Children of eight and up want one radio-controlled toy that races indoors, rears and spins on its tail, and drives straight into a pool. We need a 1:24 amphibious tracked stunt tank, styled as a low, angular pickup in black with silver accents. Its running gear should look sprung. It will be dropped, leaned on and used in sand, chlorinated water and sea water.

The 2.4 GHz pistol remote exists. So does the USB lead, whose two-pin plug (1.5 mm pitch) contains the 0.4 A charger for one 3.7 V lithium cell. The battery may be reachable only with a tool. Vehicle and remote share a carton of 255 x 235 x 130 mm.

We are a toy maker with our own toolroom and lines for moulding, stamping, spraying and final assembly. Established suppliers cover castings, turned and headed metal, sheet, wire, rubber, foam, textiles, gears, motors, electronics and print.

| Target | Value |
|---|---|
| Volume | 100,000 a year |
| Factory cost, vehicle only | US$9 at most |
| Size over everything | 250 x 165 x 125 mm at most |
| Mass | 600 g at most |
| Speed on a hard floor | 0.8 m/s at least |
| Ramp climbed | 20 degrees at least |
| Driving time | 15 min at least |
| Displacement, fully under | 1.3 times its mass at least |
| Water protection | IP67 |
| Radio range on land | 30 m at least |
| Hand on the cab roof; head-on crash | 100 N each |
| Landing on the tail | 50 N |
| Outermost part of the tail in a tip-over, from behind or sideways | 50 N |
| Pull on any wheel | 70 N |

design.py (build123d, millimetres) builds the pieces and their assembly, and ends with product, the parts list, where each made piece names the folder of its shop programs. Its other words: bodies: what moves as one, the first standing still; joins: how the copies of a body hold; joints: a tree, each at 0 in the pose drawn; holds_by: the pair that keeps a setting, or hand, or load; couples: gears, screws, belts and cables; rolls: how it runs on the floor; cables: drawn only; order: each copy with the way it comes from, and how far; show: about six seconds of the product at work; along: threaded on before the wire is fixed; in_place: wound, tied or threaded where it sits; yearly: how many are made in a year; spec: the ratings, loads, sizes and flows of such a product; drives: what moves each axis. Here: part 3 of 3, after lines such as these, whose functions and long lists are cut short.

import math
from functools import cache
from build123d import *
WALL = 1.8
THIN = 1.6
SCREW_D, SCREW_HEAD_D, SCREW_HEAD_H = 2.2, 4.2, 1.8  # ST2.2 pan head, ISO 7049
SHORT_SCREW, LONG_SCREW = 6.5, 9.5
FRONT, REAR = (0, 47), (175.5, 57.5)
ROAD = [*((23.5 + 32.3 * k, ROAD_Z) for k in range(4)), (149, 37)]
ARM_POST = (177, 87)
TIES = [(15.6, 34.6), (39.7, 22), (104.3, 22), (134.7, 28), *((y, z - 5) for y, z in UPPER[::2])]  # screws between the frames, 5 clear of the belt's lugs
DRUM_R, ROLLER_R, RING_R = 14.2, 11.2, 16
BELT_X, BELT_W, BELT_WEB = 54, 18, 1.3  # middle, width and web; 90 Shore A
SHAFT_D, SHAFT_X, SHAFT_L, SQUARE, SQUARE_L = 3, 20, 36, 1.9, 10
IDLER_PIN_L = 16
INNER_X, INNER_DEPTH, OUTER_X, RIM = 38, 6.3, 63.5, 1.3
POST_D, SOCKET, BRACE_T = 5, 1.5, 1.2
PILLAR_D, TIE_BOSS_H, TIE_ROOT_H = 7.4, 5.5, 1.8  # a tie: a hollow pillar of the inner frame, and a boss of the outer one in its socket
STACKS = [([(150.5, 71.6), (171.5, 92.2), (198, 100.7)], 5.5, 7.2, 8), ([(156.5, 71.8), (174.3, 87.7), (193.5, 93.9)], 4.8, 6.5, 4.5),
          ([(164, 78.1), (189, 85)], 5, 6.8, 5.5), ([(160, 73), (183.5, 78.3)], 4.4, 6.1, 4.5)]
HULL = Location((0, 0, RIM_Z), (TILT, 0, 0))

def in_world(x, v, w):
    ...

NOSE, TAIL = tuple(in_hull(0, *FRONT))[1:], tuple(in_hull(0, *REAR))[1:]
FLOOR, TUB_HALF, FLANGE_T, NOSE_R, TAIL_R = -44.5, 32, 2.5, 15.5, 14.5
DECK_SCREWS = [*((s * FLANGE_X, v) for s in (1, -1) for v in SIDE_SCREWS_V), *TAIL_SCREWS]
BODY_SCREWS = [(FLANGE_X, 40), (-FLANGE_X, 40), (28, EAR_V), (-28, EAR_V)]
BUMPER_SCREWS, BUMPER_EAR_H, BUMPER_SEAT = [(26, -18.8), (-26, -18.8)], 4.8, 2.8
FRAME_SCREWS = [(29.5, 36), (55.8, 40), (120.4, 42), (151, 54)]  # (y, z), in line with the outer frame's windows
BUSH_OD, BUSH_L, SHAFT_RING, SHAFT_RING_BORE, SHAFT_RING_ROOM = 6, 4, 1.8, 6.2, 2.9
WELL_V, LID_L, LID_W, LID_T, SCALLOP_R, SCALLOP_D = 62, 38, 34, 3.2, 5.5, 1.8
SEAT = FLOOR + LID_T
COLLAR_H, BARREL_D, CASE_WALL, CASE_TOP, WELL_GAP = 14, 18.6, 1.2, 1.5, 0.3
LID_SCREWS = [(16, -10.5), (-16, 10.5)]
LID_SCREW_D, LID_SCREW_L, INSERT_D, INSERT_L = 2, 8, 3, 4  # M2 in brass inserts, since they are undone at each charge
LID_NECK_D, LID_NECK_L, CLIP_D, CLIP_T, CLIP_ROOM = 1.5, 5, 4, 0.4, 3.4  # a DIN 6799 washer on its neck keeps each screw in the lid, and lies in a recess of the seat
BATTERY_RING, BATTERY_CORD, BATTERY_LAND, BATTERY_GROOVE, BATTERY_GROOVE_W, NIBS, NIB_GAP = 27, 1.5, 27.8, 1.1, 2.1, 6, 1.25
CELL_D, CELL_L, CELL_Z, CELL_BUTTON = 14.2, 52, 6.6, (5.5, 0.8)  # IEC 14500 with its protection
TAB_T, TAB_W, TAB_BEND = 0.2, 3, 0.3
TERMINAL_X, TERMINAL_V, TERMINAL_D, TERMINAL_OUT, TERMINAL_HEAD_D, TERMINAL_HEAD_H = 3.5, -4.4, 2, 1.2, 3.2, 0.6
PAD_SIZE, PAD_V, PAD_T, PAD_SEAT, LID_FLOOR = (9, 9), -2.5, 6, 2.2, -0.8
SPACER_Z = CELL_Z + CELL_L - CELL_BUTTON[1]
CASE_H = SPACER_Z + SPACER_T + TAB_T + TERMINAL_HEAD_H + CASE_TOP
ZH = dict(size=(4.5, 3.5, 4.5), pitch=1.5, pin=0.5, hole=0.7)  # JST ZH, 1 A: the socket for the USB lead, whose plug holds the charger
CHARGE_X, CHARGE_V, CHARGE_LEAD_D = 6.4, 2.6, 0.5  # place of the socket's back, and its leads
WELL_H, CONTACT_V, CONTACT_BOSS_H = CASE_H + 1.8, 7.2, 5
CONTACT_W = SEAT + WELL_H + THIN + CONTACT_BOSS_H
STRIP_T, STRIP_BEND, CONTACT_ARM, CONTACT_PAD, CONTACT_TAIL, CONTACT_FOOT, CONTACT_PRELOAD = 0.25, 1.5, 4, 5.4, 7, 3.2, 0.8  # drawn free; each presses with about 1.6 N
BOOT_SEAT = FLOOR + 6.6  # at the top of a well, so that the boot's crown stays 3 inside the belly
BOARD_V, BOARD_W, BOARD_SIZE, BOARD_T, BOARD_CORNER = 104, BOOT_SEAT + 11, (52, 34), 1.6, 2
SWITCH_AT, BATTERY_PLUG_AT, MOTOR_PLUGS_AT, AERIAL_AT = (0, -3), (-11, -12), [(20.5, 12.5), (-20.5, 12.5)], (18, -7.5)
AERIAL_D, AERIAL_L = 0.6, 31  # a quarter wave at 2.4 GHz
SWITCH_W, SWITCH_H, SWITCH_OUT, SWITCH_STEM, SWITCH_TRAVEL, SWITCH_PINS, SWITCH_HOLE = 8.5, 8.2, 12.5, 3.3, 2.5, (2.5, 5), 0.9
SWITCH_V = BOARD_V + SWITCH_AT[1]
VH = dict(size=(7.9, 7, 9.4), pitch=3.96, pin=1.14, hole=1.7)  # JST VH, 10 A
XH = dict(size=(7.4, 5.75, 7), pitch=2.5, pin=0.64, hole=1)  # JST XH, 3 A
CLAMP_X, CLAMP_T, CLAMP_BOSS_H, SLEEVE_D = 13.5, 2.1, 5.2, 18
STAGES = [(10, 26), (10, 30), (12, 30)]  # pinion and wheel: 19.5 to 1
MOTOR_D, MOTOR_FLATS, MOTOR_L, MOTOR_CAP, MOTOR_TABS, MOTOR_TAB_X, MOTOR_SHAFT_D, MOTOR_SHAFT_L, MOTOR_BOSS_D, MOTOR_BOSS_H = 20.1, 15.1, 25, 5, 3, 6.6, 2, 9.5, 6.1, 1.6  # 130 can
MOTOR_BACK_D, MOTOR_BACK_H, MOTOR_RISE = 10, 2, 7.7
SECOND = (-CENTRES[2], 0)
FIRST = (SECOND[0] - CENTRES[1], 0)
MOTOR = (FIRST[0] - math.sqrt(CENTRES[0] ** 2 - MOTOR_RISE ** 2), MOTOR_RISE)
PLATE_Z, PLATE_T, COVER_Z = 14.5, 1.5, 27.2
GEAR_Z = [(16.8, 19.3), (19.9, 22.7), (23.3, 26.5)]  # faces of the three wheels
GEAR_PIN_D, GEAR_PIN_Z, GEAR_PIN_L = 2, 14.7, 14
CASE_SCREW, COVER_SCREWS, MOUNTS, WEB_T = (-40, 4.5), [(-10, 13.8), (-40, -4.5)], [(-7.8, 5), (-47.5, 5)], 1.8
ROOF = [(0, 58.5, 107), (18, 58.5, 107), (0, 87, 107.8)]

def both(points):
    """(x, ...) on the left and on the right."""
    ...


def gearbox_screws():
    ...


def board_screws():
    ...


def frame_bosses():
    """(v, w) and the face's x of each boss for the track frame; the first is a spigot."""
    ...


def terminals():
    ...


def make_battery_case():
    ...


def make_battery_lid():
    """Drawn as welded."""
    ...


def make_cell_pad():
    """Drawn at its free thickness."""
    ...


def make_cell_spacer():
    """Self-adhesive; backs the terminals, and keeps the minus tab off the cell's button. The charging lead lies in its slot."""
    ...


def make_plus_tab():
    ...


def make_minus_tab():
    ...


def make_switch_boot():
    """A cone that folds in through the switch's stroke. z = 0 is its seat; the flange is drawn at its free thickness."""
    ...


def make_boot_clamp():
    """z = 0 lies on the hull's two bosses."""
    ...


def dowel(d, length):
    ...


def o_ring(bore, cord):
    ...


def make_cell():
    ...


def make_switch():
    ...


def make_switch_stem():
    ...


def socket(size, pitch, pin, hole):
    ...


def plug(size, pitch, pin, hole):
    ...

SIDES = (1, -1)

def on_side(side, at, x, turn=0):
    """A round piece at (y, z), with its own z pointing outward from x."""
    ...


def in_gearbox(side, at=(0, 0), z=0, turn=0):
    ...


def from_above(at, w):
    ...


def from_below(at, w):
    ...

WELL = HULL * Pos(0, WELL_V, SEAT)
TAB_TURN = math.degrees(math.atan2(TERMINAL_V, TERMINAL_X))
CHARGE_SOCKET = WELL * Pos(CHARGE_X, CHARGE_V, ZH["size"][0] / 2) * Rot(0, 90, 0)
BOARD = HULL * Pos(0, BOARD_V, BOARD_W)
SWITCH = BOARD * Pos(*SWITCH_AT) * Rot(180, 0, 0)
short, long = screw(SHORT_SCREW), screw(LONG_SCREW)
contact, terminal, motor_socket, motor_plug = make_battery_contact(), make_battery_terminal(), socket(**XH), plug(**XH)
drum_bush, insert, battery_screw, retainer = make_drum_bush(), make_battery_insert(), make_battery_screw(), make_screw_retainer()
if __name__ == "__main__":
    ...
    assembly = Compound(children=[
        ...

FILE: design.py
        BOARD * Pos(*AERIAL_AT, -1) * dowel(AERIAL_D, 1 + BOARD_T + AERIAL_L),  # Aerial wire-1
        SWITCH * make_switch(),  # Power switch-1
        SWITCH * make_switch_stem(),  # Switch stem-1
        from_above((0, SWITCH_V), BOOT_SEAT) * make_switch_boot(),  # Switch boot-1
        from_above((0, SWITCH_V), BOOT_SEAT + CLAMP_BOSS_H) * make_boot_clamp(),  # Boot clamp-1
        BOARD * Pos(*BATTERY_PLUG_AT, BOARD_T) * socket(**VH),  # Battery socket-1
        BOARD * Pos(*BATTERY_PLUG_AT, BOARD_T) * plug(**VH),  # Battery plug-1
        *[BOARD * Pos(*at, BOARD_T) * motor_socket for at in MOTOR_PLUGS_AT],  # Motor socket
        *[BOARD * Pos(*at, BOARD_T) * motor_plug for at in MOTOR_PLUGS_AT],  # Motor plug
        WELL * make_battery_case(),  # Battery case-1
        WELL * make_battery_lid(),  # Battery lid-1
        WELL * Pos(Z=CELL_Z) * make_cell(),  # Cell-1
        WELL * Pos(0, PAD_V, (PAD_SEAT + CELL_Z - TAB_T - PAD_T) / 2) * make_cell_pad(),  # Cell pad-1
        WELL * Pos(Z=SPACER_Z) * make_cell_spacer(),  # Cell spacer-1
        CHARGE_SOCKET * socket(**ZH),  # Charging socket-1
        WELL * Rot(0, 0, TAB_TURN) * make_plus_tab(),  # Plus tab-1
        WELL * Rot(0, 0, 180 - TAB_TURN) * make_minus_tab(),  # Minus tab-1

        *[WELL * Pos(*at, CASE_H - CASE_TOP) * terminal for at in terminals()],  # Battery terminal
        WELL * Pos(Z=BATTERY_GROOVE / 2) * o_ring(BATTERY_RING, BATTERY_CORD),  # Battery seal-1
        *[from_above(at, CONTACT_W) * contact for at in both([(TERMINAL_X, WELL_V + CONTACT_V)])],  # Battery contact
        *[from_above(at, CONTACT_W + STRIP_T) * short for at in both([(TERMINAL_X, WELL_V + CONTACT_V)])],  # Contact screw
        *[from_below((x, WELL_V + v), SEAT + CLIP_ROOM) * insert for x, v in LID_SCREWS],  # Battery insert
        *[from_below((x, WELL_V + v), FLOOR + SCALLOP_D) * battery_screw for x, v in LID_SCREWS],  # Battery screw
        *[WELL * Pos(x, v) * Rot(0, 0, 180 * (x > 0)) * retainer for x, v in LID_SCREWS],  # Screw retainer
        *[from_above(at, BOOT_SEAT + CLAMP_BOSS_H + CLAMP_T) * short for at in both([(CLAMP_X, SWITCH_V)])],  # Clamp screw
        *[from_above(at, BOARD_W + BOARD_T) * short for at in board_screws()],  # Board screw
        *[in_gearbox(s, CASE_SCREW, THIN) * short for s in SIDES],  # Case screw
        *[in_gearbox(s, at, PLATE_Z + PLATE_T + THIN) * short for s in SIDES for at in COVER_SCREWS],  # Cover screw
        *[from_above(at, TAIL[1] + WEB_T / 2) * short for at in gearbox_screws()],  # Gearbox screw
        *[from_above(at, WALL) * short for at in DECK_SCREWS],  # Deck screw
        *[on_side(s, at, x + THIN) * short for s in SIDES for at, (_, x) in zip(FRAME_SCREWS, frame_bosses())],  # Frame screw
        *[on_side(-s, at, THIN + TIE_BOSS_H - OUTER_X) * short for s in SIDES for at in TIES],  # Tie screw
        *[on_side(-s, ARM_POST, THIN + SOCKET - INNER_X - INNER_DEPTH) * short for s in SIDES],  # Arm screw
        *[from_below(at, -FLANGE_T) * long for at in BODY_SCREWS],  # Body screw
        *[from_below(at, -BUMPER_SEAT) * long for at in BUMPER_SCREWS],  # Bumper screw
    ])


# ================================================================ The product
def made(name, material="ABS", finish="#26282b plastic", **more):
    return {name: {"folder": name.lower().replace(" ", "_"), "material": material, "finish": finish, **more}}


def bought(names, what, **more):
    return {name: {"bought": what, **more} for name in names}


def copies(name, *numbers):
    return [f"{name}-{n}" for n in (numbers if len(numbers) > 1 else range(1, numbers[0] + 1))]


def share(name, spots, n):
    """The copies that belong to the left (1) or the right (2) track."""
    return copies(name, 2 * len(spots))[(n - 1) * len(spots):n * len(spots)]


def put(what, way, travel=30):
    return {"put": what if isinstance(what, list) else [what], "from": list(way), "travel": travel}


def aside(name, first, *steps):
    return {"group": name, "steps": [{"put": first if isinstance(first, list) else [first]}, *steps]}


def hinge(name, at):
    return {"name": name, "type": "hinge", "on": "hull", "moves": name, "at": list(at), "axis": [1, 0, 0]}


def drive(left, right, seconds):
    return {"move": {"left track": left, "right track": right, "roll": round(math.radians(left + right) / 2 * (DRUM_R + BELT_WEB / 2))}, "seconds": seconds}


def lead(d, colour, frame, *stations):
    """A wire through (point, heading) stations of that frame."""
    return {"d": d, "finish": colour, "through": [["hull", list((frame * Pos(*p)).position), list((frame * Pos(*w)).position - frame.position)] for p, w in stations]}


def battery_lead(side, colour):
    x, v = BATTERY_PLUG_AT[0] + side * VH["pitch"] / 2, BOARD_V + BATTERY_PLUG_AT[1]
    return lead(1.5, colour, HULL, ((side * TERMINAL_X, WELL_V + CONTACT_V + CONTACT_TAIL - 1.5, CONTACT_W + STRIP_T + 0.75), (0, 1, 0)),
                ((side * 3 - 3, v - 5, CONTACT_W - 10), (-0.2, 0.3, -1)), ((x, v, BOARD_W + BOARD_T + 2 + VH["size"][2]), (0, 0, -1)))


def charge_leads():
    """From the socket's upper pin to the minus tab, and from its lower one up the cell's side to the plus tab."""
    tip, middle, side = CHARGE_X - 3.2, ZH["size"][0] / 2, CELL_D / 2 + CHARGE_LEAD_D / 2 + 0.02
    top = CELL_Z + CELL_L + TAB_T + CHARGE_LEAD_D / 2
    return [lead(CHARGE_LEAD_D, "black plastic", WELL, ((tip, CHARGE_V, middle + ZH["pitch"] / 2), (-1, 0, 0.6)), ((0.4, 2.3, CELL_Z - TAB_T - CHARGE_LEAD_D / 2), (-1, -0.2, 0.2))),
            lead(CHARGE_LEAD_D, "red plastic", WELL, ((tip, CHARGE_V, middle - ZH["pitch"] / 2), (-0.6, 1, 0)), ((0, side, CELL_Z + 1), (0, 0, 1)), ((0, side, SPACER_Z - 0.5), (0, 0, 1)),
                 ((0, side - 2, top), (0, -1, 0)), ((0, 1, top), (0, -1, 0)))]


def motor_lead(side, tag, colour):
    """From the front (-1) or rear (1) tag, out through the slot in the other half, to the plug on that side."""
    x, v, w = -side * (MOTOR_L + 1.9 - PLATE_Z), TAIL[0] + MOTOR[0], lambda y: TAIL[1] + side * (MOTOR_RISE + y)
    end = (-side * MOTOR_PLUGS_AT[0][0] - side * tag * XH["pitch"] / 2, BOARD_V + MOTOR_PLUGS_AT[0][1], BOARD_W + BOARD_T + 2 + XH["size"][2])
    if tag < 0:
        way = [((x, v - MOTOR_TAB_X - 0.2, w(0.6)), (0, -1, 0)), ((x, v - 14, w(0.6)), (0, -1, 0))]
    else:
        way = [((x, v + MOTOR_TAB_X, w(1)), (0, 0, side)), ((x, v + 0.8, w(6.4)), (0, -1, 0)), ((x, v - 14, w(3.4)), (0, -1, 0))]
    if side < 0:  # the lower motor's leads rise ahead of the gearbox's foot
        way += [((x - 3 - tag, end[1] + 1 - tag, TAIL[1] - 2), (-0.1, -0.2, 1)), (((x - 3 - tag + end[0]) / 2, end[1], TAIL[1] + 4 + tag), (1, 0, 0))]
    return lead(1.1, colour, HULL, *way, (end, (0, 0, -1)))


ABOVE, BELOW, AHEAD = (tuple(in_world(*way) - in_world(0, 0, 0)) for way in ((0, 0, 1), (0, 0, -1), (0, -1, 0)))
TRACKS = [("left", 1, 1), ("right", -1, 2)]  # name, side, number of its copies
WHEELS = [(f"{name} road wheel {k + 1}", side, n, (n - 1) * len(ROAD) + k + 1, at) for name, side, n in TRACKS for k, at in enumerate(ROAD)]
RATIO = math.prod(wheel / pinion for pinion, wheel in STAGES)
MOTOR_RPM = 15000
MOTOR_NAME = f"brushed DC motor 130 with knurled shaft, 3.7 V, {MOTOR_RPM} rpm under light load, 8 mN m stall"
SWITCH_NAME = "latching push switch 8.5 x 8.5, 30 V 0.5 A"
SHORT_SCREWS = ["Disc", "Contact", "Clamp", "Board", "Case", "Cover", "Gearbox", "Deck", "Frame", "Tie", "Arm"]

product = {
    "name": "RC tracked stunt tank toy, amphibious",
    "yearly": 100000,
    "pieces": {
        **{k: v for name in ("Hull", "Deck", "Body", "Front cage", "Left inner frame", "Right inner frame", "Left outer frame", "Right outer frame", "End disc",
                             "Roller", "Road wheel", "Boot clamp", "Battery case") for k, v in made(name).items()},
        **{k: v for name in ("Windscreen", "Left window", "Right window", "Bumper") for k, v in made(name, finish="silver paint").items()},
        **{k: v for name in ("Pinion", "First gear", "Second gear", "Output gear") for k, v in made(name, "acetal (POM)", "white plastic").items()},
        **made("Battery lid", set=True),
        **made("Drum", "acetal (POM)"),
        **made("Drum bush", "PA6"),
        **made("Gearbox half", "PA6"),
        **made("Gear cover", "PA6"),
        **made("Rear cage", "TPU"),
        **made("Track belt", "TPE", "black rubber"),
        **made("Hull gasket", "silicone", "white rubber"),
        **made("Switch boot", "silicone", "black rubber"),
        **made("Axle", "stainless steel 304", "stainless steel"),
        **made("Drive shaft", "stainless steel 304", "stainless steel"),
        **made("Battery contact", "phosphor bronze", "nickel", flexible=True),
        **made("Battery terminal", "brass C260", "nickel"),
        **made("Plus tab", "brass C260", "brass"),  # brass strip, which conducts as well as the usual pure nickel
        **made("Minus tab", "brass C260", "brass"),
        **made("Cell pad", "foam", "black foam"),
        **made("Cell spacer"),
        **made("Receiver board", "FR4", "green"),
        **bought([f"{name} screw" for name in SHORT_SCREWS], f"TAPPING {SCREW_D}x{SHORT_SCREW}", material="stainless steel 304", finish="blackened steel"),
        **bought(["Body screw", "Bumper screw"], f"TAPPING {SCREW_D}x{LONG_SCREW}", material="stainless steel 304", finish="blackened steel"),
        **bought(["Battery screw"], f"captive pan head screw M{LID_SCREW_D} x {LID_SCREW_L}, neck {LID_NECK_D} x {LID_NECK_L}", material="stainless steel 304", finish="blackened steel", grams=0.25,
                 threads=[{"male": True, "d": LID_SCREW_D, "pitch": 0.4, "from": [0, 0, -LID_NECK_L], "to": [0, 0, -LID_SCREW_L]}]),
        **bought(["Screw retainer"], f"DIN6799 {LID_NECK_D}", material="stainless spring steel 301", finish="stainless steel", flexible=True),
        **bought(["Battery insert"], f"INSERT M{LID_SCREW_D}x{INSERT_L}"),
        **bought(["Idler pin"], f"grooved pin {SHAFT_D} x {IDLER_PIN_L}, grooves over half its length, ISO 8745", material="stainless steel 303", finish="stainless steel", grams=0.88),
        **bought(["Gear pin"], f"ISO2338 {GEAR_PIN_D}x{GEAR_PIN_L}", material="stainless steel 304"),
        **bought(["Shaft bush"], f"sintered bronze bush {SHAFT_D} x {BUSH_OD} x {BUSH_L}", material="sintered bronze SINT-A50, oil-soaked", finish="bronze", grams=0.56),
        **bought(["Shaft seal"], f"ORING {SHAFT_D}x{SHAFT_RING}", material="rubber NBR"),
        **bought(["Battery seal"], f"ORING {BATTERY_RING}x{BATTERY_CORD}", material="silicone, 40 Shore A"),
        **bought(["Aerial wire"], f"tinned copper wire {AERIAL_D}", material="copper", finish="tin", grams=0.09),
        **bought(["Motor"], MOTOR_NAME, material="steel", finish="zinc steel", grams=16.6),
        **bought(["Motor shaft"], MOTOR_NAME, material="steel", finish="steel", grams=0.3),
        **bought(["Suppression capacitor"], "ceramic capacitor 100 nF 50 V, radial leads", material="ceramic", finish="#d9a441 plastic", grams=0.15),
        **bought(["Cell"], "Li-ion cell 14500, 3.7 V 0.65 Ah 10 C, sleeved, with protection circuit and thermistor", material="steel", finish="blue plastic", grams=20),
        **bought(["Power switch"], SWITCH_NAME, material="PA6", finish="grey plastic", grams=0.95),
        **bought(["Switch stem"], SWITCH_NAME, material="acetal (POM)", finish="white plastic", grams=0.15),
        **bought(["Battery socket"], "JST VH header B2P-VH-B, 10 A", material="PA6", finish="white plastic", grams=0.45),
        **bought(["Battery plug"], "JST VH plug VHR-2N, 10 A", material="PA6", finish="white plastic", grams=0.5),
        **bought(["Charging socket"], "JST ZH header B2B-ZR, 1 A", material="PA6", finish="black plastic", grams=0.07),
        **bought(["Motor socket"], "JST XH header B2B-XH-A, 3 A", material="PA6", finish="white plastic", grams=0.25),
        **bought(["Motor plug"], "JST XH plug XHP-2, 3 A", material="PA6", finish="white plastic", grams=0.25),
    },
    "bodies": {
        "hull": ["Hull-1"],
        **{f"{name} track": [f"{piece}-{n}" for piece in ("Drum", "End disc", "Disc screw", "Drive shaft", "Output gear")] for name, _, n in TRACKS},
        **{f"{name} idler": [f"Drum-{n + 2}", f"End disc-{n + 2}", f"Disc screw-{n + 2}", f"Idler pin-{n}"] for name, _, n in TRACKS},
        **{f"{name} second gear": [f"Second gear-{n}"] for name, _, n in TRACKS},
        **{f"{name} first gear": [f"First gear-{n}"] for name, _, n in TRACKS},
        **{f"{name} rotor": [f"Motor shaft-{n}", f"Pinion-{n}"] for name, _, n in TRACKS},
        **{name: [f"Roller-{k}", f"Axle-{k}", f"Road wheel-{k}"] for name, _, _, k, _ in WHEELS},
        "switch": ["Switch stem-1"],
    },
    "joins": [
        *[[f"Axle-{k}", f"{piece}-{k}", "press"] for _, _, _, k, _ in WHEELS for piece in ("Roller", "Road wheel")],
        *[join for _, _, n in TRACKS for join in (
            [f"Drive shaft-{n}", f"Drum-{n}", "press"], [f"Idler pin-{n}", f"Drum-{n + 2}", "press"], [f"Pinion-{n}", f"Motor shaft-{n}", "press"],
            [f"Shaft bush-{n}", "Hull-1", "press"], [f"Suppression capacitor-{n}", f"Motor-{n}", "solder"], [f"Motor socket-{n}", "Receiver board-1", "solder"],
            [f"Motor plug-{n}", f"Motor socket-{n}", "press"],  # the plugs hold by their friction locks
            [f"Battery insert-{n}", "Hull-1", "press"],  # the knurled inserts are melted in
            [f"Screw retainer-{n}", f"Battery screw-{n}", "clamp"])],  # sprung onto the neck, which slides through it as the screw is undone
        *[[f"Drum bush-{k}", f"{name.title()} outer frame-1", "press"] for name, _, n in TRACKS for k in (n, n + 2)],
        *[join for n, tab in ((1, "Plus tab-1"), (2, "Minus tab-1")) for join in (
            [tab, "Cell-1", "weld"], [f"Battery terminal-{n}", tab, "solder"], [f"Battery terminal-{n}", "Battery case-1", "press"])],
        ["Battery socket-1", "Receiver board-1", "solder"], ["Power switch-1", "Receiver board-1", "solder"], ["Battery plug-1", "Battery socket-1", "press"],
        ["Aerial wire-1", "Receiver board-1", "solder"], ["Battery lid-1", "Battery case-1", "weld"],  # the lid ultrasonically
        ["Cell spacer-1", "Cell-1", "glue"], ["Cell pad-1", "Battery lid-1", "glue"], ["Charging socket-1", "Battery lid-1", "glue"],
        *[[f"{piece}-1", "Body-1", "glue"] for piece in ("Windscreen", "Left window", "Right window", "Front cage", "Rear cage")],
    ],
    "joints": [
        *[joint for name, side, _ in TRACKS for joint in (
            hinge(f"{name} track", (side * BELT_X, *REAR)), hinge(f"{name} idler", (side * BELT_X, *FRONT)),
            hinge(f"{name} second gear", in_gearbox(side, SECOND, GEAR_Z[1][1]).position), hinge(f"{name} first gear", in_gearbox(side, FIRST, GEAR_Z[0][1]).position),
            hinge(f"{name} rotor", in_gearbox(side, MOTOR, PLATE_Z).position))],
        *[hinge(name, (side * BELT_X, *at)) for name, side, _, _, at in WHEELS],
        {"name": "switch", "type": "slide", "on": "hull", "moves": "switch", "at": list((SWITCH * Pos(Z=SWITCH_H)).position), "axis": list(ABOVE), "range": [0, SWITCH_TRAVEL],
         "holds_by": ["Switch stem-1", "Power switch-1"]},  # it latches about 1 mm short of its full stroke
    ],
    "couples": [
        *[couple for name, _, n in TRACKS for couple in (
            {"follows": f"{name} second gear", "drive": f"{name} track", "ratio": -STAGES[2][1] / STAGES[2][0], "between": [f"Second gear-{n}", f"Output gear-{n}"]},
            {"follows": f"{name} first gear", "drive": f"{name} second gear", "ratio": -STAGES[1][1] / STAGES[1][0], "between": [f"First gear-{n}", f"Second gear-{n}"]},
            {"follows": f"{name} rotor", "drive": f"{name} first gear", "ratio": -STAGES[0][1] / STAGES[0][0], "between": [f"Pinion-{n}", f"First gear-{n}"]},
            {"follows": f"{name} idler", "drive": f"{name} track", "between": [f"Drum-{n + 2}", f"Drum-{n}"], "belt": f"Track belt-{n}"})],
        *[{"follows": name, "drive": f"{name.split()[0]} track", "between": [f"Roller-{k}", f"Drum-{n}"], "belt": f"Track belt-{n}"} for name, _, n, k, _ in WHEELS],
    ],
    "rolls": {"along": [0, -1, 0], "wheels": []},
    # Torque and speed hold for 3.7 V at the motor's tags and gears of 70%; cell and bridges leave about 0.065 N m with both stalled, and 1 m/s on the flat
    "drives": [{"joint": f"{name} track", "by": [f"Motor-{n}", f"Motor shaft-{n}"], "rated": 0.03, "peak": 0.11, "speed": round(6 * MOTOR_RPM / RATIO, -2)} for name, _, n in TRACKS],
    # Rails: VBAT, 3.7 V from the cell, 2.5 A running and 4.5 A at most, by two contacts, 22 AWG leads and J1, through a resettable fuse and two P-channel
    # MOSFETs that the power switch turns on; +2V5, 30 mA, from a regulator on VBAT, for the controller and the radio.
    # Left motor: bridge U3, J3, two 26 AWG leads. Right motor: bridge U4, J2, two 26 AWG leads. Each bridge limits its motor to 2.25 A, also on reversing,
    # so VBAT sags by 1 V at most, and the radio keeps its 2.2 V down to a cell of 3.3 V, where the controller stops driving.
    # Each bridge reports its current to the controller, which shuts it off after 1 s over 1.7 A (a jammed track) until the trigger is let go.
    # The controller also caps the mean current, at a value that a discharge test sets, so that one charge lasts 15 min.
    # Charging: 0.4 A from the USB lead, with the module taken out, by its socket and two 30 AWG leads to the protected cell.
    # The bridges brake by shorting the motors, which the controller does when the radio falls silent. The aerial is a quarter-wave wire under the deck.
    "cables": [
        battery_lead(1, "red plastic"), battery_lead(-1, "black plastic"), *charge_leads(),
        *[motor_lead(side, tag, colour) for side in SIDES for tag, colour in ((1, "red plastic"), (-1, "black plastic"))],
    ],
    "order": [
        {"put": ["Hull-1"]},
        *[put(f"{piece}-{n}", (side, 0, 0)) for _, side, n in TRACKS for piece in ("Shaft bush", "Shaft seal")], put(copies("Battery insert", 2), BELOW),
        *[aside(f"{name} motor", [f"Motor-{n}", f"Motor shaft-{n}"], put(f"Suppression capacitor-{n}", (-side, 0, 0), 10)) for name, side, n in TRACKS],
        # each pinion is pressed on before the halves are joined, with the rear end of its motor's shaft on an anvil
        *[aside(f"{name} half", f"Gearbox half-{n}", put(f"@{name} motor", (-side, 0, 0), 40), put(f"Pinion-{n}", (side, 0, 0))) for name, side, n in TRACKS],
        aside("gearbox", "@left half", put("@right half", (-1, 0, 0), 40),
              *[put(what, (side, 0, 0)) for _, side, n in TRACKS for what in (
                  f"Case screw-{n}", copies("Gear pin", 2 * n - 1, 2 * n), f"First gear-{n}", f"Second gear-{n}", f"Output gear-{n}", f"Gear cover-{n}",
                  copies("Cover screw", 2 * n - 1, 2 * n))]),
        put("@gearbox", ABOVE, 70), put(copies("Gearbox screw", 4), ABOVE, 60),
        put("Switch boot-1", ABOVE, 80), put("Boot clamp-1", ABOVE, 80), put(copies("Clamp screw", 2), ABOVE, 80),
        aside("receiver", "Receiver board-1", put(["Power switch-1", "Switch stem-1"], BELOW), put(["Battery socket-1", "Aerial wire-1", *copies("Motor socket", 2)], ABOVE)),
        put("@receiver", ABOVE, 80), put(copies("Board screw", 3), ABOVE, 70), put(copies("Battery contact", 2), ABOVE), put(copies("Contact screw", 2), ABOVE),
        put(["Battery plug-1", *copies("Motor plug", 2)], ABOVE, 70),
        put("Hull gasket-1", ABOVE, 40), put("Deck-1", ABOVE, 40), put(copies("Deck screw", len(DECK_SCREWS)), ABOVE, 40),
        *[aside(f"{name} sprocket", f"Drum-{n}", put(f"Drive shaft-{n}", (-side, 0, 0))) for name, side, n in TRACKS],
        *[aside(f"{name} idler drum", f"Drum-{n + 2}", put(f"Idler pin-{n}", (-side, 0, 0))) for name, side, n in TRACKS],
        *[aside(f"{name} outer frame", f"{name.title()} outer frame-1", put(copies("Drum bush", n, n + 2), (-side, 0, 0))) for name, side, n in TRACKS],
        *[aside(f"roller {k}", f"Roller-{k}", put(f"Axle-{k}", (side, 0, 0))) for _, side, _, k, _ in WHEELS],
        # each track is built lying on its inner frame, in a nest that holds the drive shaft upright, and is screwed together from that side
        *[aside(f"{name} track", f"{name.title()} inner frame-1",
                put(f"@{name} sprocket", out, 60), put(f"@{name} idler drum", out, 40), *[put(f"@roller {k}", out, 40) for k in range(5 * n - 4, 5 * n + 1)],
                {"put": [f"Track belt-{n}"], "in_place": "wound"},  # the closed loop is stretched over its wheels
                put(f"@{name} outer frame", out, 40), put([f"Arm screw-{n}", *share("Tie screw", TIES, n)], (-side, 0, 0), 40),
                put(share("Road wheel", ROAD, n), out), put(copies("End disc", n, n + 2), out), put(copies("Disc screw", n, n + 2), out))
          for name, side, n in TRACKS for out in [(side, 0, 0)]],
        *[step for name, side, n in TRACKS for step in (put(f"@{name} track", (side, 0, 0), 40), put(share("Frame screw", FRAME_SCREWS, n), (side, 0, 0), 50))],
        aside("cab", "Body-1", put("Windscreen-1", ABOVE), put("Left window-1", (1, 0, 0)), put("Right window-1", (-1, 0, 0)), put("Front cage-1", ABOVE), put("Rear cage-1", ABOVE)),
        put("@cab", ABOVE, 70), put(copies("Body screw", 4), BELOW, 70),
        put("Bumper-1", AHEAD, 40), put(copies("Bumper screw", 2), BELOW, 60),
        aside("tabbed cell", "Cell-1", put("Cell spacer-1", ABOVE, 10), put("Minus tab-1", (-1, 0, 0), 20), put("Plus tab-1", ABOVE, 10), put(copies("Battery terminal", 2), ABOVE, 10)),
        aside("battery lid", "Battery lid-1", put("Cell pad-1", ABOVE, 15), put("Charging socket-1", ABOVE, 15)),
        aside("battery", "Battery case-1", put("@tabbed cell", BELOW, 70), put("@battery lid", BELOW, 15), put(copies("Battery screw", 2), BELOW, 15),
              put("Screw retainer-1", (1, 0, 0), 10), put("Screw retainer-2", (-1, 0, 0), 10)),
        put("Battery seal-1", BELOW), put("@battery", BELOW, 75),
    ],
    "show": [
        {"move": {"switch": SWITCH_TRAVEL}, "seconds": 0.5},
        drive(900, 900, 2), drive(1260, 540, 1), drive(180, -540, 2.5),
    ],
    "spec": {
        "size": [220, 148, 110],
        "grams": 500,
        "volts": 3.7,
        "run_hours": 0.25,
        "ip": 67,
        "use": "toy, outdoor",
        "loads": [  # a hand that leans on the roof, a crash on the bumper, the tail as it lands from rearing, and an arm's tip as it tips over, and knocked sideways
            {"on": "Body-1", "newtons": 100, "way": [0, 0, -1], "at": list(ROOF[2])},
            {"on": "Bumper-1", "newtons": 100, "way": [0, 1, 0], "at": [0, -21, 60]},
            {"on": "Body-1", "newtons": 50, "way": [0, -1, 0], "at": [0, 200.5, 86]},
            *[{"on": "Left outer frame-1", "newtons": 50, "way": way, "at": [OUTER_X + 4, *STACKS[0][0][-1]]} for way in ([0, -1, 0], [-1, 0, 0])],
        ],
    },
}
